Our field group inspects yards, halls and outdoor sites where we would rather not send a person first.
We need a four-wheeled, remotely driven robot with an arm and gripper, to look at small objects and bring them back.

1. Quantity: one a year.
2. It passes an 800 mm clear doorway. The base, without the arm, is at most 1,100 mm long. The whole robot weighs at most 185 kg, for our van's lift.
3. The arm lifts 1.1 kg anywhere in its reach, which is at least 1,250 mm from the shoulder. It picks things off the floor ahead and swings at least 130 degrees to each side.
4. The gripper takes objects up to 45 mm across, presses with at least 50 N on each side, and keeps hold if power fails.
5. The frame bears 115 kg of added equipment, spread over both sides.
6. It drives at 6 km/h or more and climbs 1 in 10 ramps 10 m long. All wheels stay down with one on a 20 mm edge. Ground clearance is 100 mm, unladen.
7. It does two hours of mixed work per charge.
8. The operator works by radio, out of sight. He must judge depth at the gripper and read distances up to 4 m.
9. It works outdoors in dry weather, but over wet ground.
10. One stop button halts drive and arm. The arm must not drop, and releasing the button must start nothing. The robot must not drive while on its charger.
11. Other tools will follow, so the arm ends in the bolt circle and bore of ISO 9409-1-31.5-4-M5: four M5 on 31.5 mm, bore 20 mm.
12. The maker is a general machine-building shop with turning, milling, sheet metal and welding. Outside suppliers cover casting, forging, moulding, forming, printing, coating, electronics and catalogue parts.

# The design

**What the wheels have to carry**

I take 165 kg for the robot, 115 kg of equipment and 1.1 kg in the gripper: 281 kg, or 2.76 kN. A 1 in 10 ramp takes 276 N, and rolling at 3 % another 83 N. On wheels of 196 mm radius that is 359 × 0.196 / 2 = 35 Nm at each of two driven wheels.

Skid steering would save the steering gear. But with friction of 0.6 and a 630 mm wheelbase, turning on the spot scrubs with 0.6 × 2,757 × 0.315 = 521 Nm. Over a 610 mm track that asks 167 Nm of each side. I therefore build the base like an outdoor wheelchair: two driven wheels in front, two steered ones behind. Geared wheelchair motors give 19 Nm rated and 60 Nm peak each, and bring spring-applied brakes. At 125 rpm they run 9.2 km/h.

The front tyres are 4.00-8 and set the width, 710 mm. The wheelbase leaves room for the batteries between the axles and gives a base 987 mm long over the tyres.

**Four wheels on the ground**

In a rigid frame, a 20 mm edge under one wheel lifts another. A spring at every wheel would cure that with four sets of links. One rear axle swinging on a lengthwise pin does it with one joint. It swings 2.5 degrees each way until it meets the side plates, which is 26 mm across the 600 mm rear track. Two coil springs steady the body. Up and down, both ends have only their tyres for springing, and I accept that.

The pivot pin is 20 mm, of 42CrMo4. Half the laden weight acts 30 mm ahead of its seat, and the springs press the axle down with about 350 N, 40 mm behind it: (1,378 × 30 + 350 × 40) / 785 = 70 MPa, or about 180 MPa at a threefold shock. Two stop bolts behind the axle take a lengthwise blow. The kingpins turn in bronze bushes. A worm-geared motor steers them through a crank and two tie rods, whose threads set the toe.

**Frame and batteries**

Two 6 mm side plates of S355, 284 mm apart, carry the drive units, battery tray and bulkhead. Above them lie rails of 40 × 40 × 4 tube on cross tubes. Half the added load in the middle of the 480 mm span gives 565 × 480 / 4 = 68 Nm, about 11 MPa.

For running time I count 3 % rolling at 1.4 m/s, 116 W, or 193 W at 60 % efficiency, plus 150 W for arm and electronics. Two 12 V, 60 Ah gel batteries hold 1,440 Wh. With 70 % used that is 2.9 hours. They weigh 20.8 kg each, so they must not be lifted out past the arm. They slide out sideways through a door behind the side shell. The series link lies in the harness, so pulling either battery's plug makes the robot dead.

**An arm that holds 50 Nm**

The links are 463 and 948 mm, 1,411 mm to the fingertips. Stretched level, the load makes 1.1 × 9.81 × 1.39 = 15 Nm at the shoulder. I estimate the upper arm with its elbow drive at 4 kg, 0.37 m out, and the forearm with cameras and gripper at 2.7 kg, 0.85 m out. Together that is 52 Nm.

All three joints share one module: a flat 60 W motor of 0.39 Nm, a size 20 strain-wave reducer with its own crossed-roller bearing, a brake and an absolute encoder. With 80 % efficiency:

- turret, 100:1: 31 Nm rated, 107 Nm peak
- shoulder, 160:1: 50 Nm rated, 120 Nm peak
- elbow, 120:1: 37 Nm rated, 113 Nm peak, against about 20 Nm needed

At 100:1 the shoulder would fall short. Moving the elbow's motor and reducer down to the shoulder would relieve it by some 8 Nm, but a belt inside the 60 mm tube would pull 37 / 0.025 = 1.5 kN. The module stays at the elbow.

The 0.5 Nm brakes hold 80 Nm at the shoulder, 1.5 times the load, and slip before the reducer's peak. The tubes are aluminium, 60 × 2 and 40 × 1.5. At peak torque they see about 23 and 67 MPa away from their holes, and up to three times that, 201 MPa, at the holes' edges, which 6061-T6 with a yield of about 240 MPa still bears. The turret stands 140 mm behind the front axle. The batteries alone hold the tail down with 41.6 × 9.81 × 0.289 = 118 Nm, while the loaded arm, stretched ahead, tips with 52 − 7.8 × 9.81 × 0.14 = 41 Nm.

**Holding on without current**

A 12 W gearmotor turns an M6 screw. Its nut drives both jaws through slots at 45 degrees, and the jaws run on miniature ball guides. The screw's lead angle is about 3.4 degrees and its friction angle 6.6, even with greased threads at 0.1, so it locks itself. A pneumatic or spring gripper would need a supply or fix the force. The nut's rated 290 N gives 145 N a finger without friction. I estimate 84 N with friction of 0.2, and 66 N with 0.3. The jaws open 50 mm. I set their controller to hold the force at its rated value, because a stall at the very tips loads the guides heavily.

Two cameras side by side give depth, and a 5 m laser rangefinder sits between them.

**Leads through a turning shoulder**

Eight leads fill 39 % of a conduit with a 21 mm bore. A fixed loop long enough for 150 degrees each way would hang round the arm's foot. Instead the conduit runs through a guide into a loop under the deck, which a spring reel draws back. It gives 300 mm and takes 70; beyond that the conduit stands as a higher bow above the deck.

The stop button drops a self-holding relay, and with it the main contactor and the drive's enable. Only a separate switch sets it again. The charger's plug bridges a third pole, which inhibits the drive.

**Making one**

For a single robot I avoid injection moulds and castings. Plates are laser-cut, tubes sawn, and the frame welded. Bores that must line up are finished after welding. Rims are turned in two halves, so a tyre goes on without levers. The arm's plates and brackets are milled. Joint covers, guards and the camera bracket are sintered in PA12, which allows hollows and thin walls without tooling. The body shells are vacuum-formed in 3 mm ABS. That needs a form on one side only, but asks for sloping walls, so the screw cups flare by about 11 degrees. The shell holes have room round their posts, so the plastic can grow.

Assembly runs from the welded frame to axle and drives, then the electrical bay, the arm's cradle, and the arm from the turret outwards. Deck, box and wiring follow, then batteries, shells and wheels. Each joint's motor unit is built on the bench.

**Check against the brief**

- Doorway: met, 710 mm with the rear wheels straight. On full lock they stand out up to about 45 mm beyond the front tyres, so it should go through straight. Length: met, 987 mm. Mass: 165 kg by estimate against 185 kg, to be weighed.
- Reach: met, 1,411 mm. Swing: met, 150 degrees each way, though near the right-hand end a low arm must first be raised over the electronics box. Floor: met; with the upper arm 5 degrees above level the fingertips touch down about 830 mm ahead of the tyres.
- 1.1 kg everywhere: met for short spells only. At full stretch the shoulder needs 52 Nm against 50 Nm rated, so it cannot work there for long. I therefore have its controller set the brake whenever the joint stands still: pauses of 1 − (50 / 52)² = 8 % of the time then keep the motor within its rated heat, or 19 % should the arm come out a tenth heavier. But that rating is for open air, and the motor runs under a cover: its heating there has to be worked out before release, and measured before use.
- Grip: opening met, 50 mm. Force is 66 to 84 N by estimate, to be tested. Holding without power: met by the screw.
- 115 kg: the frame's stress is low, 11 MPa against a yield of 235. The drive units' wheel bearings are to be tested under it. The deck is full of equipment, so the load needs its own carrier on the rails, which is still to be drawn. For it each rail has four free M8 rivet nuts in its outer side, like those that hold the arm's cradle, 100, 150, 430 and 480 mm behind the front axle. The carrier's feet are screwed on with the side shells off. They rise through the 5 mm gap between rail and shell, so they can be 4 mm thick at most.
- Speed: met, 9.2 km/h. Ramp: within peak torque but above rated, so motor heating is to be tested.
- 20 mm edge: met, 26 mm. Clearance: met, 116 mm before the tyres settle, which at 2 bar and some 405 N each is about 4 mm.
- Two hours: 2.9 by estimate, to be tested.
- Radio: an 869 MHz modem and wireless LAN are fitted. Their range out of sight isn't shown; it must be tried on site, as must a safe halt when the link breaks.
- Distance: met, 5 m. Depth at the gripper: missed for small objects. The gripper's cover hides whatever lies lower than about 20 mm above the fingers' middle line, so the two cameras see only taller objects there. The camera bracket must hold them higher and tilted down, until both see the fingers' middle line over the cover; the height has to be worked out, and costs the arm a little weight.
- Wet ground: not yet met. The box has gaskets and the charging socket is IP67 without its plug, but the box's two rocker switches have no stated sealing, and the netbook and two joint controllers lie open on top. Before release the switches need sealing caps and the open units a splash cover.
- Stop, restart and charger interlock: provided, to be tested. The brakes keep the arm from dropping, with 80 Nm against 52.
- Tool interface: met, four M5 on 31.5 mm round a 20 mm bore.

The model that follows still has the low cameras, and lacks the sealing caps and the splash cover. Until the camera bracket is redrawn I cannot release the arm for making.

design.py (build123d, millimetres) builds the pieces and their assembly, and ends with product, the parts list, where each made piece names the folder of its shop programs. Part 1 of 5:

FILE: design.py
"""A four-wheeled mobile manipulator on an outdoor wheelchair base."""

import functools
import math
from bisect import bisect

from build123d import *


# ---------------------------------------------------------------- wheels and drive
WHEELBASE = 630
FRONT = dict(r=196, wide=100, y=305, inch=8, seat=101.5, flange=111, bead=35, back=26, crown=46, spoke=45, root=18, blocks=44, hub=42, split=170)
REAR = dict(r=161, wide=88, y=300, inch=6, seat=75.8, flange=88, bead=32, back=24, crown=43, spoke=33, root=15, blocks=38, hub=36, split=124)  # bead seats of 8 and 6 inch rims, 203 and 151.6
SPOKES, RIM_WALL, RIM_LIP, RIM_BORE, TREAD, BEAD_STRETCH = 5, 3.5, 4, 32, 4, 0.01
CAP_D, CAP_H, SIDEWALL_RIBS = 42, 4, (0.12, 0.24, 0.9)
RIM_WEB, RIM_PILOT = 7, 2  # the inner half of each rim is screwed to the spokes
VALVE_D, VALVE_L, VALVE_OUT, VALVE_BEND, VALVE_CAP = 7, 18, 17, 6, (7.8, 8)  # angled valve TR87: it looks outward between two spokes
WHEEL_PCD, WHEEL_SEAT, HUB_PCD = 66, 37, 58
WHEEL_CLOCK = dict(front=(180, -12), rear=(47, -24))
GEARBOX, GEARBOX_W, GEARBOX_BOLTS, WORM_OFFSET = 124, 90, 84, 52  # right-angle drive unit
SHAFT_D, KEY, KEY_L, KEY_DEEP, HUB_Z = 20, 6, 32, 2.8, (-30, 15)  # keyed wheel shaft
BEARING, BEARING_Z = (17, 35, 10), (-26, 14)  # 6003 in the rear hubs

# ---------------------------------------------------------------- frame
TUBE, TUBE_WALL, FRAME_Y = 40, 4, 245
RAIL_X, RAIL_Z, CROSS_X = (-38, 720), 425, (20, 500, 700)
LOAD_X = (100, 150, 430, 480)  # free rivet nuts in the rails, for the carrier of added equipment
RAIL_Y, CROSS_Z, RAIL_TOP = FRAME_Y - TUBE / 2, RAIL_Z - TUBE, RAIL_Z + TUBE / 2
BATTERY, BATTERY_GAP, POLE_AT, POLE_DEEP = (175, 278, 176), 3, (60, 112), 20  # 12 V 60 Ah gel block in an LB3 case, its poles sunk in the lid
PLATE_Y, PLATE_T, PLATE_Z, NOSE_X = BATTERY[1] / 2 + BATTERY_GAP, 6, (116, CROSS_Z - TUBE / 2), -97
TRAY_X, TRAY_FLOOR, SHEET, DRAIN_D, VENT_D = (112, 466), 125, 4, 20, 6.5
BATTERY_TOP = TRAY_FLOOR + BATTERY[2]
BATTERY_X = [(sum(TRAY_X) + s * (BATTERY[0] + 0.5)) / 2 for s in (-1, 1)]
STRAP_W, STRAP_T, STRAP_SLOT, STRAP_DOWN, TRAY_TOP = 25, 1.5, (32, 6), 16, BATTERY_TOP - 8
BATTERY_PAD, BATTERY_PAD_T, BATTERY_PAD_Z = (100, 25), 6, 160  # foam takes up the play at the batteries' ends
POLE_D, POLE_CLAMP, PACK_PLUG, PACK_PLUG_AT, PACK_PLUG_IN = 17, (46, 50, 32), (48, 36, 16), (80, -68), 15  # each battery keeps its covered clamps, its fuse and its plug
DOORWAY, DOOR_LAP = (287, TRAY_X[1] + 1, BATTERY_TOP + 32), 20  # the batteries slide out sideways with them, behind the wheel motors
THIN, ROOF_X, ROOF_HALF, FLOOR_T = 1.5, (-12, 150), 160, 3
POST_D, POST_SHORT, POST_LONG, POST_THREAD, POST_NECK = 16, 27, 46, 17, 11
RIVET_NUT_D, RIVET_NUT_L, RIVET_NUT_THREAD, RIVET_NUT_HEAD = 11, 18, 11, 0.5  # M8
SKIRT_X, SKIRT_SCREW_Z = (301, 372), 188
DECK_X = (272, 716)

# ---------------------------------------------------------------- swinging rear axle and steering
AXLE, AXLE_Z, KINGPIN_Y, SWING = (40, 50), 215, 222, 2.5
BOSS_D, BOSS_L, PIN_D, BUSH_D, BUSH_FLANGE = 30, 56, 20, 23, 1.5
WELD_STOCK = 0.4  # a side, in the bores that are finished after welding
BOSS_END = BOSS_L / 2 + BUSH_FLANGE
BULKHEAD_X, BULKHEAD_T, PIVOT_BOSS, PIVOT_SEAT = WHEELBASE + 30, 10, (36, 40), 30
STOP_BOLT_Y, STOP_BOLT_GAP = 120, 0.2  # two bolts behind the axle take a lengthwise blow on one wheel
LINK_T, LINK_Z, SQUARE, SQUARE_TIGHT, SQUARE_CORNERS = 10, AXLE_Z + BOSS_END + 0.3, 14, 0.03, 19
ROD_END, ROD_END_BALL, TIE_ROD_D, TIE_ROD_IN, TIE_ROD_THREAD = (24, 9, 36), (15.9, 12), 10, 12, 24  # ISO 12240-4 series K, size 8
ARM_L, ARM_ANGLE, CRANK_X, CRANK_SPREAD, STEER = 72, 19, 512, 15, 35
ARM_TIP = (WHEELBASE - ARM_L * math.cos(math.radians(ARM_ANGLE)), KINGPIN_Y - ARM_L * math.sin(math.radians(ARM_ANGLE)))
STEER_PLATE_Z, STEER_BOLTS = 232, 50
SPRING_Y, SPRING_Z, SPRING_D, SPRING_WIRE, SPRING_COILS, SPRING_FREE = 175, 231, 36, 4.5, 12, 150

# ---------------------------------------------------------------- body shells
SKIN = 3  # wall of the formed shells
SIDE_IN, SIDE_BAND, SIDE_WAIST, SIDE_STEP, SIDE_LIP = 250, 300, 269, 310, 320
SIDE_X, SKIRT_Z = (-110, 744), 130
SIDE_TOP = [(-125, 434), (-90, 449), (-40, 458), (20, 460), (120, 460), (300, 459), (450, 458), (490, 464), (545, 487), (590, 500), (660, 502), (710, 498), (760, 482)]
FRONT_ARCH = [(SIDE_X[0], 422), (-60, 433), (0, 436), (60, 427), (120, 401), (175, 353), (210, 295), (227, 225), (231, 165), (236, SKIRT_Z)]
REAR_ARCH = [(421, SKIRT_Z), (420, 170), (425, 220), (447, 270), (490, 313), (550, 337), (620, 342), (690, 342), (SIDE_X[1], 346)]
FLUTE_X, FLUTE_Z, FLUTE_W, FLUTE_DEEP = (611, 641, 671), (396, 458), 18, 3
CUP_X, CUP_D, DIMPLE_X, DIMPLE_D = (180, 527), 35, 360, 24
SHELL_HOLE = POST_NECK + 1.5  # round a post's neck, so that the screw clamps steel and the shell can grow
SOCKET_AT, PLUG_AT, PANEL_HOLE, PLUG_HOLE, GASKET_T = (671, 445), (641, 402), 12.2, 10, 1
SOCKET_LAND, SOCKET_Z = 24, SIDE_BAND - FLUTE_DEEP - 0.5  # a flat seat in the flute
NOSE_TILT, NOSE_TOP, NOSE_BASE, NOSE_DEEP, NOSE_HALF = 25, (10, 456), -26, 115, 246
NOSE_CHEEK = [(22, 456.5), (-40, 455), (-85, 444), (-120, 421), (-156, 370), (-180, 305), (-188, 245), (-183, 185), (-165, 143), (-148, 125)]
NOSE_PANEL = [(22, 456.5), (-25, 453), (-55, 436), (-78, 398), (-98, 350), (-114, 300), (-128, 240), (-135, 185), (-134, 145), (-128, 116)]
NOSE_NOTCH = [(50, 475), (13, 475), (13, 447), (-48, 447), (-92, 419), (-62, 388), (-68, 250), (-112, 120), (50, 120)]
NOSE_LENGTH, RIB_Y, RIB_RUN, RIB_W, RIB_DEEP = 352, (-84, -42, 0, 42, 84), (232, 318), 28, 7
KNOB_Y, KNOB_Z, NOSE_PLATE_T, NOTCH_Y = 138, 222, 4, 198
KNOB_X = NOSE_X - NOSE_PLATE_T - POST_LONG - SKIN
TAIL_X, TAIL_Z, TAIL_FRONT, TAIL_FOOT, TAIL_HALF, TAIL_SCREW_Y = RAIL_X[1] + POST_SHORT + SKIN, 503, 598, 235, (248, 188), 100
TAIL_SHORT = 640  # on the right the cover ends behind the box's switches
STOP_AT = (676, -232)
HOOP_D, HOOP_WALL, HOOP_X, HOOP_HALF, HOOP_TOP, HOOP_R, HOOP_GAP, HOOP_BOLT_Y, HOOP_HOLE = 22, 2, 772, 205, 537, 44, 0.5, 135, 20
HOOP_SLEEVE, HOOP_GRIP = 12.8, 64

# ---------------------------------------------------------------- electronics
BOX, BOX_AT, BOX_WALL, LID_H = (327, 229, 86), (498, 57), 3, 22
DECK_TOP = RAIL_TOP + SHEET
CHASSIS_PLATE, BOARD, BOARD_AT, BOARD_LIFT = (280, 190, 4), (120, 80), (-62, -42), 8  # inside the box
CONVERTER, CONVERTER_AT = (90, 50, 25), [(65, -60), (65, 0)]
MODEM, MODEM_AT, SERVO, SERVO_AT = (80, 50, 24), (-78, 50), (56, 40, 20), (32, 58)
ADAPTER, ADAPTER_AT, LID_GASKET, LID_GASKET_SEAT = (50, 18, 18), (-17, 50), (40, 18, 1.5), 1.2
SWITCHES = [((45, 39), (22, 30)), ((96, 40), (16, 20))]
GLAND_Y, GLAND_Z = (-70, -30), 58
WLAN_AT, WEBCAM_AT = (37, 35), (14, -85)
NETBOOK, NETBOOK_AT, NETBOOK_SLOPE, WEDGE_Y = (262, 178, 20), (461, -153, 471), 5, 45
CARD, CARD_HEAD, CARD_Z = (75, 34, 5), (26, 13), 3  # ExpressCard/34 in the netbook's front edge
ANTENNA_AT, ANTENNA_H = (312, -44), 308
CONDUIT_AT, CONDUIT_D, FITTING_D, FITTING_L, FITTING_HEX = (310, 120), 25, 30, (16, 10), (30, 6)  # corrugated conduit NW 22, bore 21; fittings M25 x 1.5
CONDUIT_BORE, CONDUIT_GROOVE, CONDUIT_WAY, COLLAR_SEAT = 21, 22.6, 27, 6  # at the upper arm a collar holds it, inside the bracket's wall
LOOP_Z, LOOP_X, GUIDE_R, GUIDE_BORE, GUIDE_D, ANCHOR_X = 345, 535, 75, 31, 37, 350  # its reserve under the deck, which gives 300 and takes 70
LOOP_Y, ANCHOR_Y, REEL, REEL_Z, CORD_HOLE = CONDUIT_AT[1] - GUIDE_R, CONDUIT_AT[1] - 2 * GUIDE_R, (56, 50, 24), 338, 14
WAY_D, GROMMET_BORE, GROMMET_D, PROP_L = 32, 26, 38, 50
SEAL_LEADS, SEAL_PCD = dict(hand=4, switch=3, drive=5, coil=5, feed=6, grip=4, aerial=3, range=5, stop=4, bus=5), 19  # through the box's floor
CORES, CORE_PCD = dict(range=5, shoulder=6, shoulder_code=4, firewire=4, switch=3, hand=4, elbow_code=4, elbow=6), 14  # in the conduit, which they fill to 39 %
CONTROLLER, CONTROLLER_Y = (150, 93, 27), 186
POWER_MODULE, POWER_MODULE_Z = (170, 110, 42), 215
BAY_AT, CONTACTOR, FUSE, FUSE_BLOCK, RELAY = (0, 306), (70, 44, 46), (60, 24, 24), (50, 44, 32), (40, 28, 30)  # inside the frame's nose

# ---------------------------------------------------------------- joint module: size 20 strain-wave unit and flat motor, z = 0 at its output face
OUTPUT_D, OUTPUT_PCD, SPIGOT_D, FLANGE_D, FLANGE_PCD, PILOT_D = 54, 32, 72, 93, 82, 56
FLANGE_Z, ADAPTER_Z, MOTOR_Z, CARRIER_Z, BRAKE_Z, ENCODER_Z, MODULE_END = -28, -35, -48, -76, -79, -90, -96
MOTOR_D, MOTOR_SHAFT, MOTOR_PCD, MOTOR_PILOT, ADAPTER_D, STANDOFF_PCD = 90, 10, 40, 26, 105, 98
BRAKE_D, BRAKE_PCD, BRAKE_PILOT, ENCODER_PILOT, SHAFT_FLAT, WALL, RECESS = 56, 48, 20, 30, 0.5, 16, 1.5
FIT_SCREW, FIT_SEAT = (4, 35, 7), 4.5  # shoulder, its length and the M3 thread's; the shoulders centre the brake carrier
GUARD_BORE, GUARD_D, GUARD_EYE, GUARD_VENT, GUARD_VENTS = MOTOR_D + 2, MOTOR_D + 5, 9.6, (2, 14), (-15, 0, 15, 60, 120, 165, 180, 195)  # keeps the leads off the rotor
GUARD_LUGS, GUARD_LUG_Z, GUARD_LUG_H = (225, 315), -71, 4.6
CAN_D, CAN_L, CAN_PCD, CAN_HOLE = 130, 94, 146, (0, 40)  # rain cover of the turret's motor
RATIO = dict(turret=100, shoulder=160, elbow=120)
MOTOR_NM, MOTOR_RPM, REDUCER_YIELD = 0.39, 1470, 0.8  # 60 W

# ---------------------------------------------------------------- arm; along each link x, up y, to the robot's right z
TURRET_X, SHOULDER_Z, UPPER_ARM, FOREARM = 140, 590, 463, 948
TURRET_POSE, UPPER_POSE, FOREARM_POSE = -6, 125, -9.5
BEAM, BEAM_DX, CLEAT_T, CLEAT_HOLES, SHELF_Z = (40, 50), 103, 3, (-55, 8), 452
CLEAT_Y = FRAME_Y + THIN  # the cradle drops over the rails with room, and shims are packed in to suit
BASE, BASE_BOLT_Y = (240, 210, 10), 85
BASE_Z = RAIL_TOP + BEAM[1]
TURNTABLE_D, TURNTABLE_T, FOOT_D, FOOT_T, FOOT_PCD = 200, 13, 160, 7, 144
TURNTABLE_Z, COLLAR_L = BASE_Z + BASE[2] + 1, 12
TURRET_Z = BASE_Z - COLLAR_L - FLANGE_Z
FOOT_Z = TURNTABLE_Z + TURNTABLE_T
SHOULDER_PLATE, PLATE_SCREW_X = (60, FOOT_Z + FOOT_T - SHOULDER_Z, 70), (-54, -31, 31, 54)
DOWEL, DOWEL_X, DOWEL_IN = (4, 24), 42.5, 8  # through the foot, into turntable and shoulder plate
UPPER_D, UPPER_WALL, UPPER_SIDE, UPPER_PCD, UPPER_PILOT = 60, 2, 76, 43, 32
FORE_D, FORE_WALL, FORE_PCD, FORE_PILOT = 40, 1.5, 26, 18
BRACKET, BRACKET_T, END_T, GUSSET_T = (42, 45), 8, 12, 6
ELBOW_PLATE, ELBOW_OUT, ELBOW_WEB = (-72, 66, 58), 24, 4
FORE_BRACKET, FORE_BRACKET_T = (30, 36, 24), 10
PLUG_L, PLUG_COLLAR, PLUG_PILOT, PLUG_SCREW, PLUG_PLAY = 22, 2, 3, 10, 0.6  # the plugs are bonded into unmachined tubes, and cure on a fixture that holds the joints' bores parallel
UPPER_TUBE = (BRACKET[0] + PLUG_COLLAR, UPPER_ARM + ELBOW_PLATE[0] - PLUG_COLLAR)
FORE_TUBE, FORE_LEAD_IN, FORE_LEAD_OUT, LEAD_HOLE = (FORE_BRACKET[1] + PLUG_COLLAR, 724), 112, 650, 12
COVER_WALL, COVER_RIB, SHOULDER_BLEND, ELBOW_BLEND = 2.5, 4, 8, 18
SHOULDER_COVER = [(-62.8, 62.8, -57, 72.8, -72, 14), (-62.8, 62.8, -57, 77, -72, -12), (-80, 80, -57, 36, -72, -14), (-25, 25, 46, 96, -78, -26)]
ELBOW_COVER = [(-68, 68.8, -60.8, 60.8, 38, 113), (-68, 86, -31, 31, 52, 124)]
ELBOW_CONDUIT, CONDUIT_TIES, CONDUIT_RUN = (-42, 84), (-60, 60), (-14, SHOULDER_COVER[0][4] - CONDUIT_D / 2)

# ---------------------------------------------------------------- camera head
SADDLE_X, CHEEK_X, SHELF_Y, CHEEK_Z, TIE_X = (128, 218), (138, 200), 88, (21.5, 27), (156, 204)
CAMERA, CAMERA_X, CAMERA_Z, LENS = (56, 50, 50), 173, 47, (32, 26)
PEG_D, PEG_HOLE = 6, 6.5  # keeps the saddle from turning on the tube
C_MOUNT_D, C_MOUNT_L, C_MOUNT_PITCH = 25.4, 4, 0.794  # C mount, 1-32 UN
RANGER, RANGER_SCREW, RANGER_SOCKET = (152, 214, 46, 133), (170, 57), 20

# ---------------------------------------------------------------- gripper
TOOL_X, TOOL_PCD, TOOL_BORE = 734, 31.5, 20
HAND = [(712, 37, 37, 2.1), (715, 41, 41, 2.1), (724, 43, 43, 2.1), (745, 43, 43.5, 2.2), (768, 41, 43, 2.4), (795, 36.5, 42, 2.7), (816, 32, 40.5, 3), (822, 29, 38, 3)]
HAND_SCREW_X, HAND_SCREW_Y = (768, 803), 4
GRIP_END, GRIP_HALF, GRIP_HIGH, GRIP_BACK, GRIP_WEB, GRIP_WINDOW = 805.7, 35, 16, 8, 6.5, (784, 24)
ROD_D, ROD_L, ROD_Z, TRUNNION, TRUNNION_TOP = 6, 55, 15, (5, 12), 20
STROKE, OPENING, NUT_X, NUT_T, SPINDLE_D = 25, 28, 753, 10, 6
SPINDLE_MOTOR_D, SPINDLE_MOTOR_PCD, KEY_WAY, JAW_MAGNET, MAGNET, MAGNET_HOLE = 19, 14, 4.5, (774, 2), (4, 2), 4.1
RAIL, CARRIAGE, CARRIAGE_HOLES, GUIDE_X, GUIDE_Y, RAIL_PITCH = (9, 6, 70), (20, 10, 50), (15, 26), 796, 5, 20  # miniature ball guide, size 9, extra long: 38 Nm at rest
RAIL_ROOM = 0.4  # in front of each rail; behind, it lies against its groove's flank, which lines it up and takes the pull of the grip
RAIL_GROOVE = (GUIDE_X - RAIL[0] / 2, GUIDE_X + RAIL[0] / 2 + RAIL_ROOM)
JAW_Y, JAW_PLATE, JAW_LEG = GUIDE_Y + CARRIAGE[1], 5, (GUIDE_X + CARRIAGE[0] / 2, 813)
JAW_T, JAW_HIGH, JAW_END, JAW_ROOT_R, STEP_R = 7, 13, 860, 3.2, 2
JAW_NECK = JAW_LEG[1] + JAW_ROOT_R + 0.3
FINGER_X, FINGER_T, FINGER_HIGH, FINGER_TIP, FINGER_TIP_T = (832, 892), 6, 13, 5, 7

# ---------------------------------------------------------------- fasteners; screws in metal go in with medium threadlocker
PITCH = {2: 0.4, 3: 0.5, 4: 0.7, 5: 0.8, 6: 1, 8: 1.25, 12: 1.75, 16: 2, 25: 1.5}
CLEAR = {2: 2.4, 3: 3.4, 4: 4.5, 5: 5.5, 6: 6.6, 8: 9}
STANDARD = {
    "Gearbox bolt": "ISO4762 M8x20", "Wheel bolt": "ISO4762 M8x20", "Hub screw": "ISO4762 M6x16", "Wheel nut": "ISO7040 M12", "Wheel washer": "ISO7089 M12",
    "Steering nut": "ISO7040 M12", "Steering washer": "ISO7089 M12", "Pivot nut": "ISO7040 M16", "Steering motor screw": "ISO7380 M6x16",
    "Door screw": "ISO7380 M6x10", "Roof screw": "ISO7380 M4x6", "Rim screw": "ISO4762 M6x16", "Link pin": "ISO4762 M8x20", "Tie rod nut": "ISO4035 M8", "Stop bolt": "ISO4017 M12x25", "Stop nut": "ISO4035 M12",
    "Can screw": "ISO4762 M4x12", "Guide screw": "ISO4762 M4x8", "Reel screw": "ISO4762 M3x8", "Dowel": "ISO2338 4x24", "Rail screw": "ISO4762 M3x6", "Jaw screw": "ISO10642 M3x8",
    "Power module screw": "ISO4762 M4x8", "Bay screw": "ISO4762 M3x8", "Deck screw": "ISO7380 M4x10", "Cleat screw": "ISO7380 M8x20",
    "Shell screw": "ISO7380 M8x16", "Shell washer": "ISO7089 M8", "Skirt screw": "ISO7380 M4x8", "Hoop bolt": "ISO7380 M8x80", "Base bolt": "ISO7380 M8x25", "Controller screw": "ISO4762 M3x6",
    "Box screw": "ISO4762 M4x12", "Lid screw": "ISO4762 M4x20", "Unit screw": "ISO4762 M3x6", "Board screw": "ISO4762 M3x6", "Lid unit screw": "ISO4762 M3x10", "Wedge screw": "ISO4762 M4x8",
    "Antenna nut": "ISO7040 M6", "Magnet": "MAGNET 4x2",
    "Motor screw": "ISO10642 M5x12", "Wave generator screw": "ISO4026 M4x5", "Brake screw": "ISO4762 M3x16",
    "Reducer screw": "ISO4762 M5x35", "Output screw": "ISO4762 M6x16", "Forearm screw": "ISO4762 M6x20", "Foot screw": "ISO4762 M5x16", "Shoulder plate screw": "ISO10642 M6x20",
    "Upper plug screw": "ISO4762 M5x25", "Fore plug screw": "ISO4762 M4x20", "Tube screw": "ISO7380 M4x8", "Cover screw": "ISO7380 M4x10", "Strip screw": "ISO7380 M4x8",
    "Camera screw": "ISO4762 M3x12", "Rangefinder screw": "ISO7380 M3x10", "Tool screw": "ISO4762 M5x14", "Spindle motor screw": "ISO4762 M2x8",
    "Hand screw": "ISO7380 M3x10", "Grip switch screw": "ISO7380 M3x16", "Finger screw": "ISO10642 M3x12", "Panel nut": "ISO4035 M12x1",
}
HEADS = {"ISO4762": {2: (3.8, 2), 3: (5.5, 3), 4: (7, 4), 5: (8.5, 5), 6: (10, 6), 8: (13, 8)},
         "ISO7380": {3: (5.7, 1.65), 4: (7.6, 2.2), 6: (10.5, 3.3), 8: (14, 4.4)},
         "ISO10642": {3: (6.72, 1.86), 5: (11.2, 3.1), 6: (13.44, 3.72)}}
NUTS = {"ISO7040 M6": (6, 10, 5.2, 7), "ISO7040 M12": (12, 18, 10.8, 14.4), "ISO7040 M16": (16, 24, 14.8, 19.6), "ISO4035 M12x1": (12, 18, 6, 6), "ISO4035 M12": (12, 18, 6, 6), "ISO4035 M8": (8, 13, 4, 4)}
HEXAGON = (18, 7.5)  # head of ISO 4017 M12
WASHERS = {"M8": (8.4, 16, 1.6), "M12": (13, 24, 2.5)}

# ---------------------------------------------------------------- edges
EDGE_BREAK = 0.3  # cut edges that a hand meets are chamfered or countersunk, or the piece is tumbled; the break is not drawn

LOW, HIGH = (Align.CENTER, Align.CENTER, Align.MIN), (Align.CENTER, Align.CENTER, Align.MAX)
SIDES, UPRIGHT, FLIP = (-1, 1), Rot(90, 0, 0), Rot(180, 0, 0)


# ================================================================ features
def facing(at, way):
    """The place of a hole's mouth, or of a screw's head: z points out of the work."""
    return Plane(at, z_dir=way).location


def circle_of(count, d, start=0, z=0):
    return [Rot(0, 0, start + 360 * k / count) * Pos(d / 2, 0, z) for k in range(count)]


def corners_of(long, wide, z=0):
    return [Pos(a * long / 2, b * wide / 2, z) for a in SIDES for b in SIDES]


def radial(count, d, start=0, z=0):
    return [place * Rot(0, 90, 0) for place in circle_of(count, d, start, z)]


def bundle(leads, pcd, inner):
    """Where each lead lies in a bore: the first ones in the middle, the rest round them."""
    return dict(zip(leads, [*circle_of(inner, 5 * (inner - 1)), *circle_of(len(leads) - inner, pcd)]))


def under(places):
    return [place * FLIP for place in places]


def within(frame, places):
    return [frame * place for place in places]


def drill(places, d, deep):
    with Locations(*places):
        Cylinder(d / 2, deep, align=HIGH, mode=Mode.SUBTRACT)


def tap(places, d, deep):
    """A blind thread, its core hole three pitches deeper."""
    drill(places, d, deep)
    drill(places, d - PITCH[d], deep + 3 * PITCH[d])


def countersink(places, d, deep):
    drill(places, CLEAR[d], deep)
    wide, high = HEADS["ISO10642"][d]
    with Locations(*places):
        Cone(d / 2, wide / 2, high, align=HIGH, mode=Mode.SUBTRACT)


def seat(place, d, deep, lead=0.5):
    """A bore with a lead-in."""
    drill([place], d, deep)
    with Locations(place):
        Cone(d / 2, d / 2 + lead, lead, align=HIGH, mode=Mode.SUBTRACT)


def block(x0, x1, y0, y1, z0, z1, edge=0, mode=Mode.ADD):
    with BuildPart(mode=Mode.PRIVATE) as piece:
        with Locations(((x0 + x1) / 2, (y0 + y1) / 2, (z0 + z1) / 2)):
            Box(abs(x1 - x0), abs(y1 - y0), abs(z1 - z0))
        if edge:
            fillet(piece.edges(), edge)
    add(piece.part, mode=mode)


def stub(place, d, long):
    with Locations(place):
        Cylinder(d / 2, long, align=LOW)


def outline(points, plane=Plane.XY, corner=0):
    with BuildSketch(plane) as sketch:
        with BuildLine():
            Polyline(*points, close=True)
        make_face()
        if corner:
            fillet(sketch.vertices(), corner)
    return sketch.sketch


def rounded(long, wide, corner, plane=Plane.XY):
    with BuildSketch(plane) as sketch:
        RectangleRounded(long, wide, corner)
    return sketch.sketch


def turn(points, mode=Mode.ADD):
    """Revolves the half section (r, z) about z; a third number is the radius of the arc that leads to that point."""
    with BuildSketch(Plane.XZ, mode=Mode.PRIVATE) as sketch:
        with BuildLine():
            for a, b in zip(points, [*points[1:], points[0]]):
                RadiusArc(a[:2], b[:2], b[2]) if len(b) > 2 else Line(a[:2], b)
        make_face()
    revolve(sketch.sketch, Axis.Z, mode=mode)


def sleeve(bore, d, z0, z1, lead=0.5):
    """The half section of a ring with broken edges."""
    a, b = bore / 2, d / 2
    return [(a + lead, z0), (b - lead, z0), (b, z0 + lead), (b, z1 - lead), (b - lead, z1), (a + lead, z1), (a, z1 - lead), (a, z0 + lead)]


def dowel(d, long):
    return [(0, 0), (d / 2 - 0.3, 0), (d / 2, 0.6), (d / 2, long - 0.6), (d / 2 - 0.3, long), (0, long)]


def threaded_end(z0, z1, d=12):
    """The half section of a stud from its shoulder; the thread runs out under the washer."""
    return [(d / 2, z0), (d / 2, z1 - 1.3), (d / 2 - 1.3, z1), (0, z1)]


def square_seat(z0, z1):
    """The square onto which the nut draws a steering lever."""
    with BuildSketch(Plane.XY.offset(z0), mode=Mode.PRIVATE) as flats:
        Rectangle(2 * PIN_D, 2 * PIN_D)
        Rectangle(SQUARE + SQUARE_TIGHT, SQUARE + SQUARE_TIGHT, mode=Mode.SUBTRACT)
    extrude(flats.sketch, amount=z1 - z0, mode=Mode.SUBTRACT)


def hexagon(flats, z0, z1):
    with BuildSketch(Plane.XY.offset(z0), mode=Mode.PRIVATE) as face:
        RegularPolygon(flats / 2, 6, major_radius=False)
    extrude(face.sketch, amount=z1 - z0)


def rivet_holes(places):
    """Countersunk, so that a rivet nut's head lies flush."""
    for place in places:
        seat(place, RIVET_NUT_D, TUBE_WALL, RIVET_NUT_HEAD)


def box_section(wide, high, plane):
    with BuildSketch(plane) as sketch:
        RectangleRounded(wide, high, TUBE_WALL + 1)
        RectangleRounded(wide - 2 * TUBE_WALL, high - 2 * TUBE_WALL, 1, mode=Mode.SUBTRACT)
    return sketch.sketch


def folded(points, thick, plane):
    """The section of a bent sheet along its middle line, with an inside radius of one thickness."""
    with BuildSketch(plane) as sketch:
        with BuildLine():
            FilletPolyline(*points, radius=1.5 * thick)
        trace(line_width=thick)
    return sketch.sketch


@functools.cache
def standard(designation):
    kind, size = designation.split()
    with BuildPart() as piece:
        if designation in NUTS:
            d, flats, high, total = NUTS[designation]
            with BuildSketch():
                RegularPolygon(flats / 2, 6, major_radius=False)
            extrude(amount=high)
            Cylinder(0.45 * flats, total, align=LOW)
            drill([Pos(0, 0, total)], d, total)
        elif kind == "ISO7089":
            bore, d, thick = WASHERS[size]
            turn([(bore / 2, 0), (d / 2, 0), (d / 2, thick), (bore / 2, thick)])
        elif kind == "MAGNET":
            Cylinder(MAGNET[0] / 2, MAGNET[1], align=LOW)
        elif kind == "ISO2338":
            turn(dowel(*map(int, size.split("x"))))
        elif kind == "ISO4017":
            hexagon(HEXAGON[0], 0, HEXAGON[1])
            stub(FLIP, *map(int, size[1:].split("x")))
        else:
            d, long = map(int, size[1:].split("x"))
            wide, high = HEADS[kind][d] if kind in HEADS else (d, 0)
            head = {"ISO4762": [(d / 2, 0), (wide / 2, 0), (wide / 2, 0.9 * high), (wide / 2 - 0.1 * high, high)], "ISO4026": [(d / 2, 0)],
                    "ISO7380": [(d / 2, 0), (wide / 2, 0), (wide / 2, 0.15 * high), (0.37 * d, high, -0.6 * wide)], "ISO10642": [(d / 2, -high), (wide / 2, 0)]}[kind]
            turn([(0, -long), (0.4 * d, -long), (d / 2, 0.1 * d - long), *head, (0, head[-1][1])])
            with BuildSketch(Plane.XY.offset(head[-1][1])):
                RegularPolygon({"ISO4762": 0.4, "ISO4026": 0.25}.get(kind, 0.3) * d, 6, major_radius=False)
            extrude(amount=-0.4 * d, mode=Mode.SUBTRACT)
    return piece.part


# ================================================================ wheels; z points outward from the middle of the tyre
WHEEL_BOLTS = circle_of(4, WHEEL_PCD, 10, WHEEL_SEAT)
HUB_SCREWS = under(circle_of(SPOKES, HUB_PCD, 0, REAR["back"] - 8))


def rim_screws(w):
    return under(circle_of(SPOKES, w["split"], 0, w["back"] - 2 - RIM_WEB))


def valve_place(w):
    return radial(1, 2 * w["seat"], 180 / SPOKES, w["back"] + 2)[0]


def tyre(w):
    """Casing and inner tube as one; the air is not drawn."""

    def at(angle, sunk=0):
        a, middle = math.radians(angle), (w["r"] + w["flange"]) / 2 - 2
        return (middle + (w["r"] - middle - sunk) * math.cos(a) ** 0.8, math.copysign((w["wide"] / 2 - sunk / 4) * abs(math.sin(a)) ** 0.8, a))

    with BuildPart() as piece:
        with BuildSketch(Plane.XZ):
            with BuildLine():
                heel, bore = w["flange"] + 0.5, w["inch"] * IN / 2 * (1 - BEAD_STRETCH)
                Polyline((heel, -w["bead"] - 5), (heel, -w["bead"]), (bore, -w["bead"]), (bore, w["bead"]), (heel, w["bead"]), (heel, w["bead"] + 5))
                walls = [ThreePointArc((heel, s * (w["bead"] + 5)), at(s * 88, TREAD), at(s * 68, TREAD)) for s in SIDES]
                for s in SIDES:
                    ThreePointArc(at(s * 68, TREAD), at(s * 48, TREAD), at(s * 28, TREAD))
                ThreePointArc(at(-28, TREAD), at(0, TREAD), at(28, TREAD))
            make_face()
            with Locations(*[wall @ t for wall in walls for t in SIDEWALL_RIBS]):
                Circle(0.9)
        revolve(axis=Axis.Z)
        pitch, blocks = 360 / w["blocks"], []
        for row, (a, b) in enumerate([(-62, -36), (-31, -11), (-7, 7), (11, 31), (36, 62)]):
            with BuildSketch(Plane.XZ, mode=Mode.PRIVATE) as face:
                with BuildLine():
                    ThreePointArc(at(a), at((a + b) / 2), at(b))
                    Polyline(at(b), at(b * 0.93, 3 * TREAD), at(a * 0.93, 3 * TREAD), at(a))
                make_face()
            one = Solid.revolve(face.sketch.face(), 0.78 * pitch, Axis.Z)
            blocks += [Rot(0, 0, (k + row % 2 / 2 - 0.15) * pitch) * one for k in range(w["blocks"])]
    with BuildPart() as valve:  # the tube's stem and its cap; z = 0 on the bead seat
        with BuildLine() as stem:
            FilletPolyline((0, 0, 0), (0, 0, -VALVE_L), (-VALVE_OUT + 1, 0, -VALVE_L), radius=VALVE_BEND)
        with BuildSketch():
            Circle(VALVE_D / 2)
        sweep(path=stem.line)
        stub(facing((-VALVE_OUT, 0, -VALVE_L), (1, 0, 0)), *VALVE_CAP)
    return piece.part.solid().fuse(*blocks, valve_place(w) * valve.part.solid())


@functools.cache
def make_front_tyre():
    return tyre(FRONT)


@functools.cache
def make_rear_tyre():
    return tyre(REAR)


def rim(w):
    """The outer half of a split rim, with a crowned five-spoke face."""
    inside, edge, bore, split_z = w["seat"] - RIM_WALL, w["bead"] + RIM_LIP, RIM_BORE / 2, w["back"] - 2
    turn([(inside + 0.3, split_z - RIM_PILOT), (w["seat"] - 1.2, split_z - RIM_PILOT), (w["seat"], split_z + 1), (w["seat"], w["bead"]), (w["flange"], w["bead"]),
          (w["flange"], edge - 1), (w["flange"] - 1, edge), (inside + 3, edge), (inside + 2, edge + 1), (CAP_D / 2 + 2, w["crown"], -6 * inside), (bore + 0.5, w["crown"]), (bore, w["crown"] - 0.5),
          (bore, w["back"] + 0.5), (bore + 0.5, w["back"]), (w["hub"], w["back"]), (w["hub"], w["back"] - 1.5), (w["hub"] + 0.5, split_z), (inside, split_z), (inside, split_z - RIM_PILOT + 0.3)])
    with BuildSketch(Plane.XY.offset(w["back"] - 3), mode=Mode.PRIVATE) as windows:
        Circle(inside - 0.5)
        with PolarLocations(0, SPOKES):
            Rectangle(w["flange"], w["spoke"], align=(Align.MIN, Align.CENTER), mode=Mode.SUBTRACT)
        fillet([v for v in windows.vertices() if math.hypot(v.X, v.Y) < inside / 2], w["root"])
        fillet([v for v in windows.vertices() if math.hypot(v.X, v.Y) > inside - 1], 5.5)
    extrude(windows.sketch, amount=w["crown"], mode=Mode.SUBTRACT)
    tap(within(Pos(0, 0, RIM_WEB), rim_screws(w)), 6, 11)
    with Locations(valve_place(w) * Pos(4, 0, -2)):  # the valve's notch
        Box(16, VALVE_D + 1, 10, mode=Mode.SUBTRACT)


def inner_rim(w):
    """The tyre slips over its plain end."""
    inside, edge, split_z, web = w["seat"] - RIM_WALL, w["bead"] + RIM_LIP, w["back"] - 2, w["split"] / 2 - 9
    step, back = split_z - RIM_PILOT - 0.1, split_z - RIM_WEB
    with BuildPart() as piece:
        turn([(inside + 1, -edge), (w["flange"] - 1, -edge), (w["flange"], 1 - edge), (w["flange"], -w["bead"]), (w["seat"], -w["bead"]), (w["seat"], step - 3), (w["seat"] - 1.2, step),
              (inside - 0.04, step), (inside - 0.04, split_z - 0.4), (inside - 0.44, split_z), (web + 0.5, split_z), (web, split_z - 0.5), (web, back + 0.5), (web + 0.5, back),
              (inside - 2, back), (inside, back - 2), (inside, 1 - edge)])
        drill(rim_screws(w), CLEAR[6], RIM_WEB)
    return piece.part


def make_front_inner_rim():
    return inner_rim(FRONT)


def make_rear_inner_rim():
    return inner_rim(REAR)


@functools.cache
def make_front_rim():
    with BuildPart() as piece:
        rim(FRONT)
        drill(WHEEL_BOLTS, CLEAR[8], 20)
        drill(within(Pos(0, 0, 15), WHEEL_BOLTS), 15, 15)
    return piece.part


@functools.cache
def make_rear_rim():
    with BuildPart() as piece:
        rim(REAR)
        tap(within(Pos(0, 0, 8), HUB_SCREWS), 6, 10)
    return piece.part


def make_wheel_cap():
    spigot = RIM_BORE / 2 + 0.04
    with BuildPart() as piece:
        turn([(0, 0), (13, 0), (13, -6), (spigot - 0.5, -6), (spigot, -5.5), (spigot, 0), (CAP_D / 2, 0), (CAP_D / 2, 1.5), (4, CAP_H, -90), (0, CAP_H)])
    return piece.part


def make_front_hub():
    (z0, z1), face, bore, r = HUB_Z, FRONT["back"], SHAFT_D / 2, FRONT["hub"] - 0.025
    with BuildPart() as piece:
        turn([(bore + 0.5, z0), (19, z0), (20, z0 + 1), (20, face - 12), (r - 0.5, face - 12), (r, face - 11.5), (r, face - 0.5), (r - 0.5, face), (15, face), (15, z1), (bore, z1), (bore, z0 + 0.5)])
        block(0, bore + KEY_DEEP, -KEY / 2, KEY / 2, z0, z1, mode=Mode.SUBTRACT)
        drill(within(Pos(0, 0, face - WHEEL_SEAT), WHEEL_BOLTS), 8, 12)
    return piece.part


def make_rear_hub():
    z, face, bore, r = BEARING_Z[0], REAR["back"], BEARING[1] / 2 - 0.01, REAR["hub"] - 0.025
    with BuildPart() as piece:
        turn([(15.5, z - 3), (22, z - 3), (22.5, z - 2.5), (22.5, face - 8), (r - 0.5, face - 8), (r, face - 7.5), (r, face - 0.5), (r - 0.5, face), (bore + 0.5, face), (bore, face - 0.5), (bore, z), (15.5, z)])
        drill(HUB_SCREWS, CLEAR[6], 8)
    return piece.part


def make_outer_ring_spacer():
    with BuildPart() as piece:
        turn(sleeve(31, BEARING[1] - 0.1, BEARING_Z[0] + BEARING[2], BEARING_Z[1], 0.3))
    return piece.part


def make_bearing_spacer():
    with BuildPart() as piece:
        turn(sleeve(17.2, 22, BEARING_Z[0] + BEARING[2], BEARING_Z[1], 0.3))
    return piece.part


def make_inner_ring():
    with BuildPart() as piece:
        turn([(BEARING[0] / 2, 0), (11.38, 0), (11.38, BEARING[2]), (BEARING[0] / 2, BEARING[2])])
    return piece.part


def make_outer_ring():
    with BuildPart() as piece:
        turn([(11.42, 0), (BEARING[1] / 2, 0), (BEARING[1] / 2, BEARING[2]), (11.42, BEARING[2])])
    return piece.part


# ================================================================ drive units
GEARBOX_Y = PLATE_Y + PLATE_T + GEARBOX_W / 2
GEARBOX_HOLES = [*corners_of(GEARBOX_BOLTS, GEARBOX_BOLTS, GEARBOX_W / 2), *under(corners_of(GEARBOX_BOLTS, GEARBOX_BOLTS, -GEARBOX_W / 2))]
SHAFT_ROOT, SHAFT_END = GEARBOX_Y - FRONT["y"] - GEARBOX_W / 2 + 1, HUB_Z[1] + 18
KEY_AT = Pos(SHAFT_D / 2 - 3.5, 0, sum(HUB_Z) / 2) * Plane(origin=(0, 0, 0), x_dir=(0, 0, 1), z_dir=(1, 0, 0)).location


@functools.cache
def make_drive_unit():
    with BuildPart() as piece:
        extrude(rounded(GEARBOX, GEARBOX, 20), amount=GEARBOX_W / 2, both=True)
        for x, d, long in ((-56, 64, 118), (62, 88, 12), (74, 82, 160), (234, 86, 14), (248, 74, 40)):  # worm housing, flange, motor, brush ring, brake
            stub(facing((x, WORM_OFFSET, 0), (1, 0, 0)), d, long)
        block(205, 240, WORM_OFFSET, WORM_OFFSET + 52, -14, 14, 3)  # terminal box
        block(252, 258, WORM_OFFSET, -56, -6, 6, 2)  # brake release lever, worked from under the skirt
        with Locations((255, -62, 0)):
            Sphere(11)
        drill([Pos(0, 0, GEARBOX_W / 2)], 25.06, GEARBOX_W)
        drill(GEARBOX_HOLES, 8, 18)
    return piece.part


def make_drive_shaft():
    r = SHAFT_D / 2 - 0.01
    with BuildPart() as piece:
        turn([(0, SHAFT_ROOT), (12.5, SHAFT_ROOT), (12.5, HUB_Z[0]), (r, HUB_Z[0]), (r, HUB_Z[1] - 1.5), (r - 0.5, HUB_Z[1] - 1), *threaded_end(HUB_Z[1] - 1, SHAFT_END)])
        with BuildSketch(Plane(KEY_AT)):
            SlotOverall(KEY_L, KEY - 0.03)
        extrude(amount=KEY, mode=Mode.SUBTRACT)
    return piece.part


def make_key():
    with BuildPart() as piece:
        with BuildSketch():
            SlotOverall(KEY_L, KEY)
        extrude(amount=KEY)
    return piece.part


# ================================================================ frame
def ears_of(size):
    return [Pos(s * (size[0] / 2 + 5), 0, 2.5) for s in SIDES]


CONTROLLER_HOLES = corners_of(CONTROLLER[0] - 8, CONTROLLER[1] - 20, 2.5)
POWER_MODULE_HOLES = corners_of(POWER_MODULE[0] - 12, POWER_MODULE[1] - 20, 4)
POWER_MODULE_AT = Plane((TRAY_X[0] - SHEET, 0, POWER_MODULE_Z), x_dir=(0, -1, 0), z_dir=(-1, 0, 0)).location
BAY_RIGHT, BAY_LEFT = Pos(BAY_AT[0], PLATE_Y, BAY_AT[1]) * UPRIGHT, Pos(BAY_AT[0], -PLATE_Y, BAY_AT[1]) * Rot(-90, 0, 0)
REEL_PLACE = Plane((BULKHEAD_X + BULKHEAD_T, LOOP_Y, REEL_Z), x_dir=(0, 1, 0), z_dir=(1, 0, 0)).location
CONTACTOR_AT, FUSE_AT, FUSE_BLOCK_AT = BAY_LEFT * Pos(0, 14), BAY_LEFT * Pos(0, -30), BAY_LEFT * Pos(0, BAY_AT[1] - FRONT["r"])
RELAY_AT = BAY_LEFT * Pos(0, 62)
BAY_SCREWS = [*within(BAY_RIGHT, CONTROLLER_HOLES), *[at * ear for at, size in ((CONTACTOR_AT, CONTACTOR), (FUSE_AT, FUSE), (FUSE_BLOCK_AT, FUSE_BLOCK), (RELAY_AT, RELAY)) for ear in ears_of(size)]]
DOOR_HOLES = [(DOORWAY[0] - 8, 150), (DOORWAY[0] + 14, DOORWAY[2] + 10), (DOORWAY[1] + 10, DOORWAY[2] + 10), (DOORWAY[1] + 10, 150)]
ROOF_SCREWS = [Pos(CROSS_X[0], s * 120, CROSS_Z + TUBE / 2 + THIN) for s in SIDES]
STOP_BOLTS = [facing((WHEELBASE + AXLE[0] / 2 + STOP_BOLT_GAP + HEXAGON[1], s * STOP_BOLT_Y, AXLE_Z), (-1, 0, 0)) for s in SIDES]
DECK_SCREWS = [Pos(x, s * RAIL_Y, DECK_TOP) for x in (DECK_X[0] + 42, DECK_X[1] - 56) for s in SIDES]
CLEAT_X = [TURRET_X + s * (BEAM_DX - h) for s in SIDES for h in CLEAT_HOLES]
PIVOT_STOP_Z = AXLE_Z + AXLE[1] / 2 / math.cos(math.radians(SWING)) + (PLATE_Y + PLATE_T) * math.tan(math.radians(SWING))


def make_side_plate():
    (low, top), rear = PLATE_Z, BULKHEAD_X + BULKHEAD_T
    with BuildPart() as piece:
        extrude(outline([(NOSE_X, low), (DOORWAY[1] + DOOR_LAP, low), (DOORWAY[1] + DOOR_LAP, 290), (600, 290), (604, PIVOT_STOP_Z), (rear + 6, PIVOT_STOP_Z), (rear + 6, 310), (RAIL_X[1], 345),
                         (RAIL_X[1], top), (NOSE_X + 25, top), (NOSE_X, 300)], corner=4), amount=PLATE_T, dir=(0, 0, 1))
        with BuildSketch():
            with Locations((BATTERY_X[0], 205)):
                RectangleRounded(120, 44, 20)
            with Locations((DOORWAY[0], TRAY_FLOOR - 2)):
                RectangleRounded(DOORWAY[1] - DOORWAY[0], DOORWAY[2] - TRAY_FLOOR + 2, 3, align=(Align.MIN, Align.MIN))
            with Locations((175, 341)):
                SlotOverall(80, 24)  # cable window
        extrude(amount=PLATE_T, mode=Mode.SUBTRACT)
        drill(within(Pos(0, FRONT["r"]), corners_of(GEARBOX_BOLTS, GEARBOX_BOLTS, PLATE_T)), CLEAR[8], PLATE_T)
        drill([Pos(p.position.X, p.position.Z, PLATE_T) for p in BAY_SCREWS], 3, PLATE_T)
        drill([Pos(x, z, PLATE_T) for x, z in DOOR_HOLES], 6, PLATE_T)
    return piece.part


def make_battery_door():
    front, rear, top = DOORWAY[0] + 3, DOORWAY[1] + DOOR_LAP, DOORWAY[2] + DOOR_LAP
    with BuildPart() as piece:
        extrude(outline([(front - DOOR_LAP, PLATE_Z[0]), (rear, PLATE_Z[0]), (rear, top), (front, top), (front, 185), (front - DOOR_LAP, 165)], corner=4), amount=SHEET, dir=(0, 0, 1))
        drill([Pos(x, z, SHEET) for x, z in DOOR_HOLES], CLEAR[6], SHEET)
    return piece.part


def make_rail():
    with BuildPart() as piece:
        extrude(box_section(TUBE, TUBE, Plane.YZ.offset(RAIL_X[0])), amount=RAIL_X[1] - RAIL_X[0])
        drill([Pos(p.position.X, 0, TUBE / 2) for p in DECK_SCREWS[::2]], 4, TUBE_WALL)
        rivet_holes([facing((x, s * TUBE / 2, 0), (0, s, 0)) for x in (*CLEAT_X, *LOAD_X) for s in SIDES])
    return piece.part


def make_cross_tube():
    with BuildPart() as piece:
        extrude(box_section(TUBE, TUBE, Plane.XZ), amount=FRAME_Y, both=True)
        drill([Pos(0, p.position.Y, TUBE / 2) for p in ROOF_SCREWS], 4, TUBE_WALL)
    return piece.part


def make_tail_tube():
    with BuildPart() as piece:
        extrude(box_section(TUBE, TUBE, Plane.XZ), amount=FRAME_Y, both=True)
        rivet_holes([facing((TUBE / 2, s * HOOP_BOLT_Y, 0), (1, 0, 0)) for s in SIDES])
    return piece.part

def make_rivet_nut():  # set flush; the bulge behind the wall is left out
    with BuildPart() as piece:
        turn([(0, 0), (RIVET_NUT_D / 2 + RIVET_NUT_HEAD, 0), (RIVET_NUT_D / 2, -RIVET_NUT_HEAD), (RIVET_NUT_D / 2, -RIVET_NUT_L), (0, -RIVET_NUT_L)])
        drill([Pos()], CLEAR[8], RIVET_NUT_L - RIVET_NUT_THREAD)
        drill([Pos()], 8, RIVET_NUT_L)
    return piece.part


TRAY_LINE = [(TRAY_X[0] - SHEET / 2, TRAY_TOP), (TRAY_X[0] - SHEET / 2, TRAY_FLOOR - SHEET / 2), (TRAY_X[1] + SHEET / 2, TRAY_FLOOR - SHEET / 2), (TRAY_X[1] + SHEET / 2, TRAY_TOP)]
FLOOR_LINE = [(NOSE_X + FLOOR_T / 2, KNOB_Z - 20), (NOSE_X + FLOOR_T / 2, TRAY_FLOOR + 6), (TRAY_X[0] - SHEET, TRAY_FLOOR + 6)]
FLOOR_DRAINS = [Pos(NOSE_X + 30, s * 100, FLOOR_LINE[1][1] + FLOOR_T / 2) for s in SIDES]
ROOF_LINE = [(ROOF_X[0], CROSS_Z + TUBE / 2 + 16), (ROOF_X[0], CROSS_Z + (TUBE + THIN) / 2), (CROSS_X[0] + TUBE / 2 + 3, CROSS_Z + (TUBE + THIN) / 2), (CROSS_X[0] + TUBE / 2 + 3, PLATE_Z[1] + 2), (ROOF_X[1], PLATE_Z[1] + 2)]
DOOR_Y = PLATE_Y + PLATE_T + SHEET
SKIRT_LINE = [(DOOR_Y, SKIRT_SCREW_Z - 26), (SIDE_WAIST - SKIN - SHEET / 2, SKIRT_SCREW_Z - 26), (SIDE_WAIST - SKIN - SHEET / 2, SKIRT_SCREW_Z + 12)]


def make_battery_tray():
    with BuildPart() as piece:
        extrude(folded(TRAY_LINE, SHEET, Plane.XZ), amount=PLATE_Y, both=True)
        drill([POWER_MODULE_AT * p * Pos(0, 0, -4) for p in POWER_MODULE_HOLES], 4, SHEET)
        drill([Pos(x, 0, TRAY_FLOOR) for x in BATTERY_X], DRAIN_D, SHEET)
        with BuildSketch(Plane.YZ):
            with Locations((0, TRAY_TOP - STRAP_DOWN)):
                SlotOverall(*STRAP_SLOT)
        extrude(amount=TRAY_X[1] + SHEET, mode=Mode.SUBTRACT)
    return piece.part


def make_battery_strap():
    """Webbing over both batteries, through a slot in each wall of the tray and back to its buckle."""
    (x0, x1), bar, top, out = TRAY_X, TRAY_TOP - STRAP_DOWN + STRAP_SLOT[1] / 2, BATTERY_TOP + 2 * STRAP_T, SHEET + STRAP_T
    end = [(STRAP_T, BATTERY_TOP - 0.2), (STRAP_T, bar - STRAP_T), (-out, bar - STRAP_T), (-out, TRAY_TOP + STRAP_T), (0, top)]
    with BuildPart() as piece:
        extrude(outline([*[(x0 + x, z) for x, z in end], *[(x1 - x, z) for x, z in end[::-1]]], Plane.XZ), amount=STRAP_W / 2, both=True)
        for wall in (x0 - SHEET, x1):
            block(wall, wall + SHEET, -STRAP_W, STRAP_W, bar, TRAY_TOP, mode=Mode.SUBTRACT)
        block(BATTERY_X[1], BATTERY_X[1] + 40, -16, 16, top - 1, top + 8, 2)
    return piece.part


def make_battery_pad():
    with BuildPart() as piece:
        Box(*BATTERY_PAD, BATTERY_PAD_T, align=LOW)
    return piece.part


def make_door_pad():
    with BuildPart() as piece:
        Box(*BATTERY_PAD, BATTERY_PAD_T + PLATE_T, align=LOW)
    return piece.part


def make_bay_floor():
    with BuildPart() as piece:
        extrude(folded(FLOOR_LINE, FLOOR_T, Plane.XZ), amount=PLATE_Y, both=True)
        drill(FLOOR_DRAINS, VENT_D, FLOOR_T)
    return piece.part


def make_bay_roof():
    with BuildPart() as piece:
        extrude(folded(ROOF_LINE, THIN, Plane.XZ), amount=ROOF_HALF, both=True)
        drill(ROOF_SCREWS, CLEAR[4], THIN)
    return piece.part


def make_skirt_bracket():
    half = (SKIRT_X[1] - SKIRT_X[0]) / 2
    with BuildPart() as piece:
        extrude(folded(SKIRT_LINE, SHEET, Plane.YZ), amount=half + 9, both=True)
        drill([facing((s * half, SIDE_WAIST - SKIN, SKIRT_SCREW_Z), (0, 1, 0)) for s in SIDES], 4, SHEET)
    return piece.part


def make_nose_plate():
    with BuildPart() as piece:
        extrude(rounded(2 * KNOB_Y + 36, 60, 6), amount=NOSE_PLATE_T)
    return piece.part


def make_bulkhead():
    with BuildPart() as piece:
        extrude(outline([(-PLATE_Y, PLATE_Z[1]), (-PLATE_Y, AXLE_Z - 20), (-35, AXLE_Z - 34), (35, AXLE_Z - 34), (PLATE_Y, AXLE_Z - 20), (PLATE_Y, PLATE_Z[1])], corner=4), amount=BULKHEAD_T, dir=(0, 0, 1))
        with BuildSketch():
            with Locations((-60, 325)):
                SlotOverall(100, 44)
            with Locations((LOOP_Y, REEL_Z)):
                Circle(CORD_HOLE / 2)
        extrude(amount=BULKHEAD_T, mode=Mode.SUBTRACT)
        drill([Pos(0, AXLE_Z, BULKHEAD_T)], PIVOT_BOSS[0] + 0.3, BULKHEAD_T)
        drill([Pos(p.position.Y, AXLE_Z, BULKHEAD_T) for p in STOP_BOLTS], 12, BULKHEAD_T)
        drill([Pos(p.position.Y, p.position.Z, BULKHEAD_T) for p in within(REEL_PLACE, ears_of(REEL))], 3, BULKHEAD_T)
    return piece.part


def make_pivot_boss(stock=0):
    """Holds the pivot pin by its full shank, so that the thread only draws it in. stock: left in the bore until it is welded."""
    (d, long), bore = PIVOT_BOSS, PIN_D / 2 - stock
    with BuildPart() as piece:
        turn([(PIN_D / 2 + 0.5, 0), (d / 2 - 0.5, 0), (d / 2, 0.5), (d / 2, long - 0.5), (d / 2 - 0.5, long), (8.25, long), (8.25, PIVOT_SEAT), (bore, PIVOT_SEAT), (bore, 0.5 + stock)])
    return piece.part


def post(long):
    with BuildPart() as piece:
        turn([(0, 0), (POST_D / 2, 0), (POST_D / 2, long), (POST_NECK / 2, long), (POST_NECK / 2, long + SKIN - 0.3), (POST_NECK / 2 - 0.3, long + SKIN), (0, long + SKIN)])
        tap([Pos(0, 0, long + SKIN)], 8, POST_THREAD)
    return piece.part


def make_short_post():
    return post(POST_SHORT)


def make_long_post():
    return post(POST_LONG)


def make_spring_spigot():
    r = SPRING_D / 2 - SPRING_WIRE - 0.5
    with BuildPart() as piece:
        turn([(0, 0), (r, 0), (r, 12), (r - 2, 16), (0, 16)])
    return piece.part


def make_spring():
    long = PLATE_Z[1] - SPRING_Z
    with BuildPart() as piece:
        Cylinder(SPRING_D / 2, long, align=LOW)
        drill([Pos(0, 0, long)], SPRING_D - 2 * SPRING_WIRE, long)
    return piece.part


# ================================================================ rear axle and steering
STUB_END = BEARING_Z[1] + BEARING[2] + 17.5
STEER_SCREWS = within(Pos(CRANK_X, 0, STEER_PLATE_Z + PLATE_T), corners_of(STEER_BOLTS, STEER_BOLTS))
TIE_ROD_L = ARM_TIP[1] - CRANK_SPREAD - 2 * (ROD_END[2] - TIE_ROD_IN)
STEER_STUD = (LINK_Z + LINK_T - 0.5, LINK_Z + LINK_T + 18)
SQUARE_BLANK = [(SQUARE_CORNERS / 2, LINK_Z), (SQUARE_CORNERS / 2, STEER_STUD[0] - 0.5), (SQUARE_CORNERS / 2 - 0.5, STEER_STUD[0])]


def make_axle_beam():
    with BuildPart() as piece:
        extrude(box_section(*AXLE, Plane.XZ), amount=FRAME_Y, both=True)
        drill([Pos(0, s * KINGPIN_Y, AXLE[1] / 2) for s in SIDES], BOSS_D + 0.2, AXLE[1])
        drill([facing((AXLE[0] / 2, 0, 0), (1, 0, 0))], BOSS_D + 0.2, AXLE[0])
    return piece.part


def make_axle_boss(stock=0):
    """stock: left in the bore, which is reamed to H7 in the welded axle. The bushes are pressed in on a mandrel that keeps their bore at size."""
    bore, mouth, r, end = BUSH_D / 2 - stock, BUSH_D / 2 + 0.5, BOSS_D / 2, BOSS_L / 2
    half = [(bore, end - 0.5 - stock), (mouth, end), (r - 0.5, end), (r, end - 0.5)]
    with BuildPart() as piece:
        turn([*[(a, -z) for a, z in half], *half[::-1]])
    return piece.part


def make_bush():
    with BuildPart() as piece:
        turn([(PIN_D / 2, -20), (BUSH_D / 2 - 0.3, -20), (BUSH_D / 2 + 0.02, -19.5), (BUSH_D / 2 + 0.02, 0), (BOSS_D / 2, 0), (BOSS_D / 2, BUSH_FLANGE), (PIN_D / 2, BUSH_FLANGE)])
    return piece.part


def make_pivot_pin():
    r, head, shoulder = PIN_D / 2 - 0.03, -BOSS_END - 0.2, BULKHEAD_X - WHEELBASE + PIVOT_SEAT
    with BuildPart() as piece:
        turn([(0, head - 6), (14, head - 6), (15, head - 5), (15, head), (r, head), (r, shoulder - 0.5), (r - 0.5, shoulder), *threaded_end(shoulder, shoulder + 32, 16)])
        for side in SIDES:  # spanner flats
            block(-20, 20, side * 12, side * 20, head - 6, head - 1, mode=Mode.SUBTRACT)
    return piece.part


def make_kingpin():
    r, low, thrust = PIN_D / 2 - 0.03, REAR["r"] - 19, AXLE_Z - BOSS_END
    with BuildPart() as piece:
        turn([(0, low), (17, low), (18, low + 1), (18, thrust - 1), (17, thrust), (r, thrust), (r, LINK_Z), *SQUARE_BLANK, *threaded_end(*STEER_STUD)])
        square_seat(LINK_Z, STEER_STUD[0])
        drill([facing((0, 18, REAR["r"]), (0, 1, 0))], 22, 36)
    return piece.part


def make_stub_axle():
    r, root, end = BEARING[0] / 2 - 0.01, KINGPIN_Y - REAR["y"] - 19, BEARING_Z[1] + BEARING[2] - 0.5
    with BuildPart() as piece:
        turn([(0, root), (10.45, root), (10.95, root + 0.5), (10.95, BEARING_Z[0]), (r, BEARING_Z[0]), (r, end - 0.5), (r - 0.5, end), *threaded_end(end, STUB_END)])
    return piece.part


def lever(tips):
    """A lever with a broached square eye and tapped tips."""
    with BuildPart() as piece:
        with BuildSketch():
            Circle(18)
            for x, y in tips:
                reach, angle = math.hypot(x, y), math.degrees(math.atan2(y, x))
                with Locations((x / 2, y / 2)):
                    SlotCenterToCenter(reach, 22, rotation=angle)
        extrude(amount=LINK_T)
        with BuildSketch():
            Rectangle(SQUARE, SQUARE)
        extrude(amount=LINK_T, mode=Mode.SUBTRACT)
        drill([Pos(x, y, LINK_T) for x, y in tips], 8, LINK_T)
    return piece.part


def make_steering_arm():
    return lever([(ARM_TIP[0] - WHEELBASE, ARM_TIP[1] - KINGPIN_Y)])


def make_steering_crank():
    return lever([(ARM_TIP[0] - CRANK_X, s * CRANK_SPREAD) for s in SIDES])


def make_tie_rod():
    """Toe is set by how far it is screwed into its rod ends."""
    half = [(TIE_ROD_D / 2, TIE_ROD_L / 2 - TIE_ROD_THREAD - 1), *threaded_end(TIE_ROD_L / 2 - TIE_ROD_THREAD, TIE_ROD_L / 2, 8)]
    with BuildPart() as piece:
        turn([*[(r, -z) for r, z in half[::-1]], *half])
    return piece.part


ROD_END_MOUTH = facing((ROD_END[2], 0, 0), (1, 0, 0))


def make_rod_end():
    d, thick, long = ROD_END
    with BuildPart() as piece:
        Cylinder(d / 2, thick)
        block(0, 16, -5.5, 5.5, -thick / 2, thick / 2)
        stub(ROD_END_MOUTH * FLIP, 12.5, long - 15)
        stub(ROD_END_MOUTH * FLIP, 16, 5)
        Sphere(ROD_END_BALL[0] / 2 + 0.04, mode=Mode.SUBTRACT)
        drill([ROD_END_MOUTH], 8, 17)
    return piece.part


def make_rod_end_ball():
    d, wide = ROD_END_BALL
    face = math.sqrt(d * d - wide * wide) / 2
    with BuildPart() as piece:
        turn([(4.02, -wide / 2), (face, -wide / 2), (face, wide / 2, -d / 2), (4.02, wide / 2)])
    return piece.part


def make_steering_plate():
    front, rear = CRANK_X - 36, WHEELBASE - AXLE[0] / 2
    with BuildPart() as piece:
        extrude(outline([(front, -38), (CRANK_X + 36, -38), (rear, -80), (rear, 80), (CRANK_X + 36, 38), (front, 38)], corner=3), amount=PLATE_T, dir=(0, 0, 1))
        drill(within(Pos(0, 0, -STEER_PLATE_Z), STEER_SCREWS), CLEAR[6], PLATE_T)
        drill([Pos(CRANK_X, 0, PLATE_T)], 32.3, PLATE_T)
    return piece.part
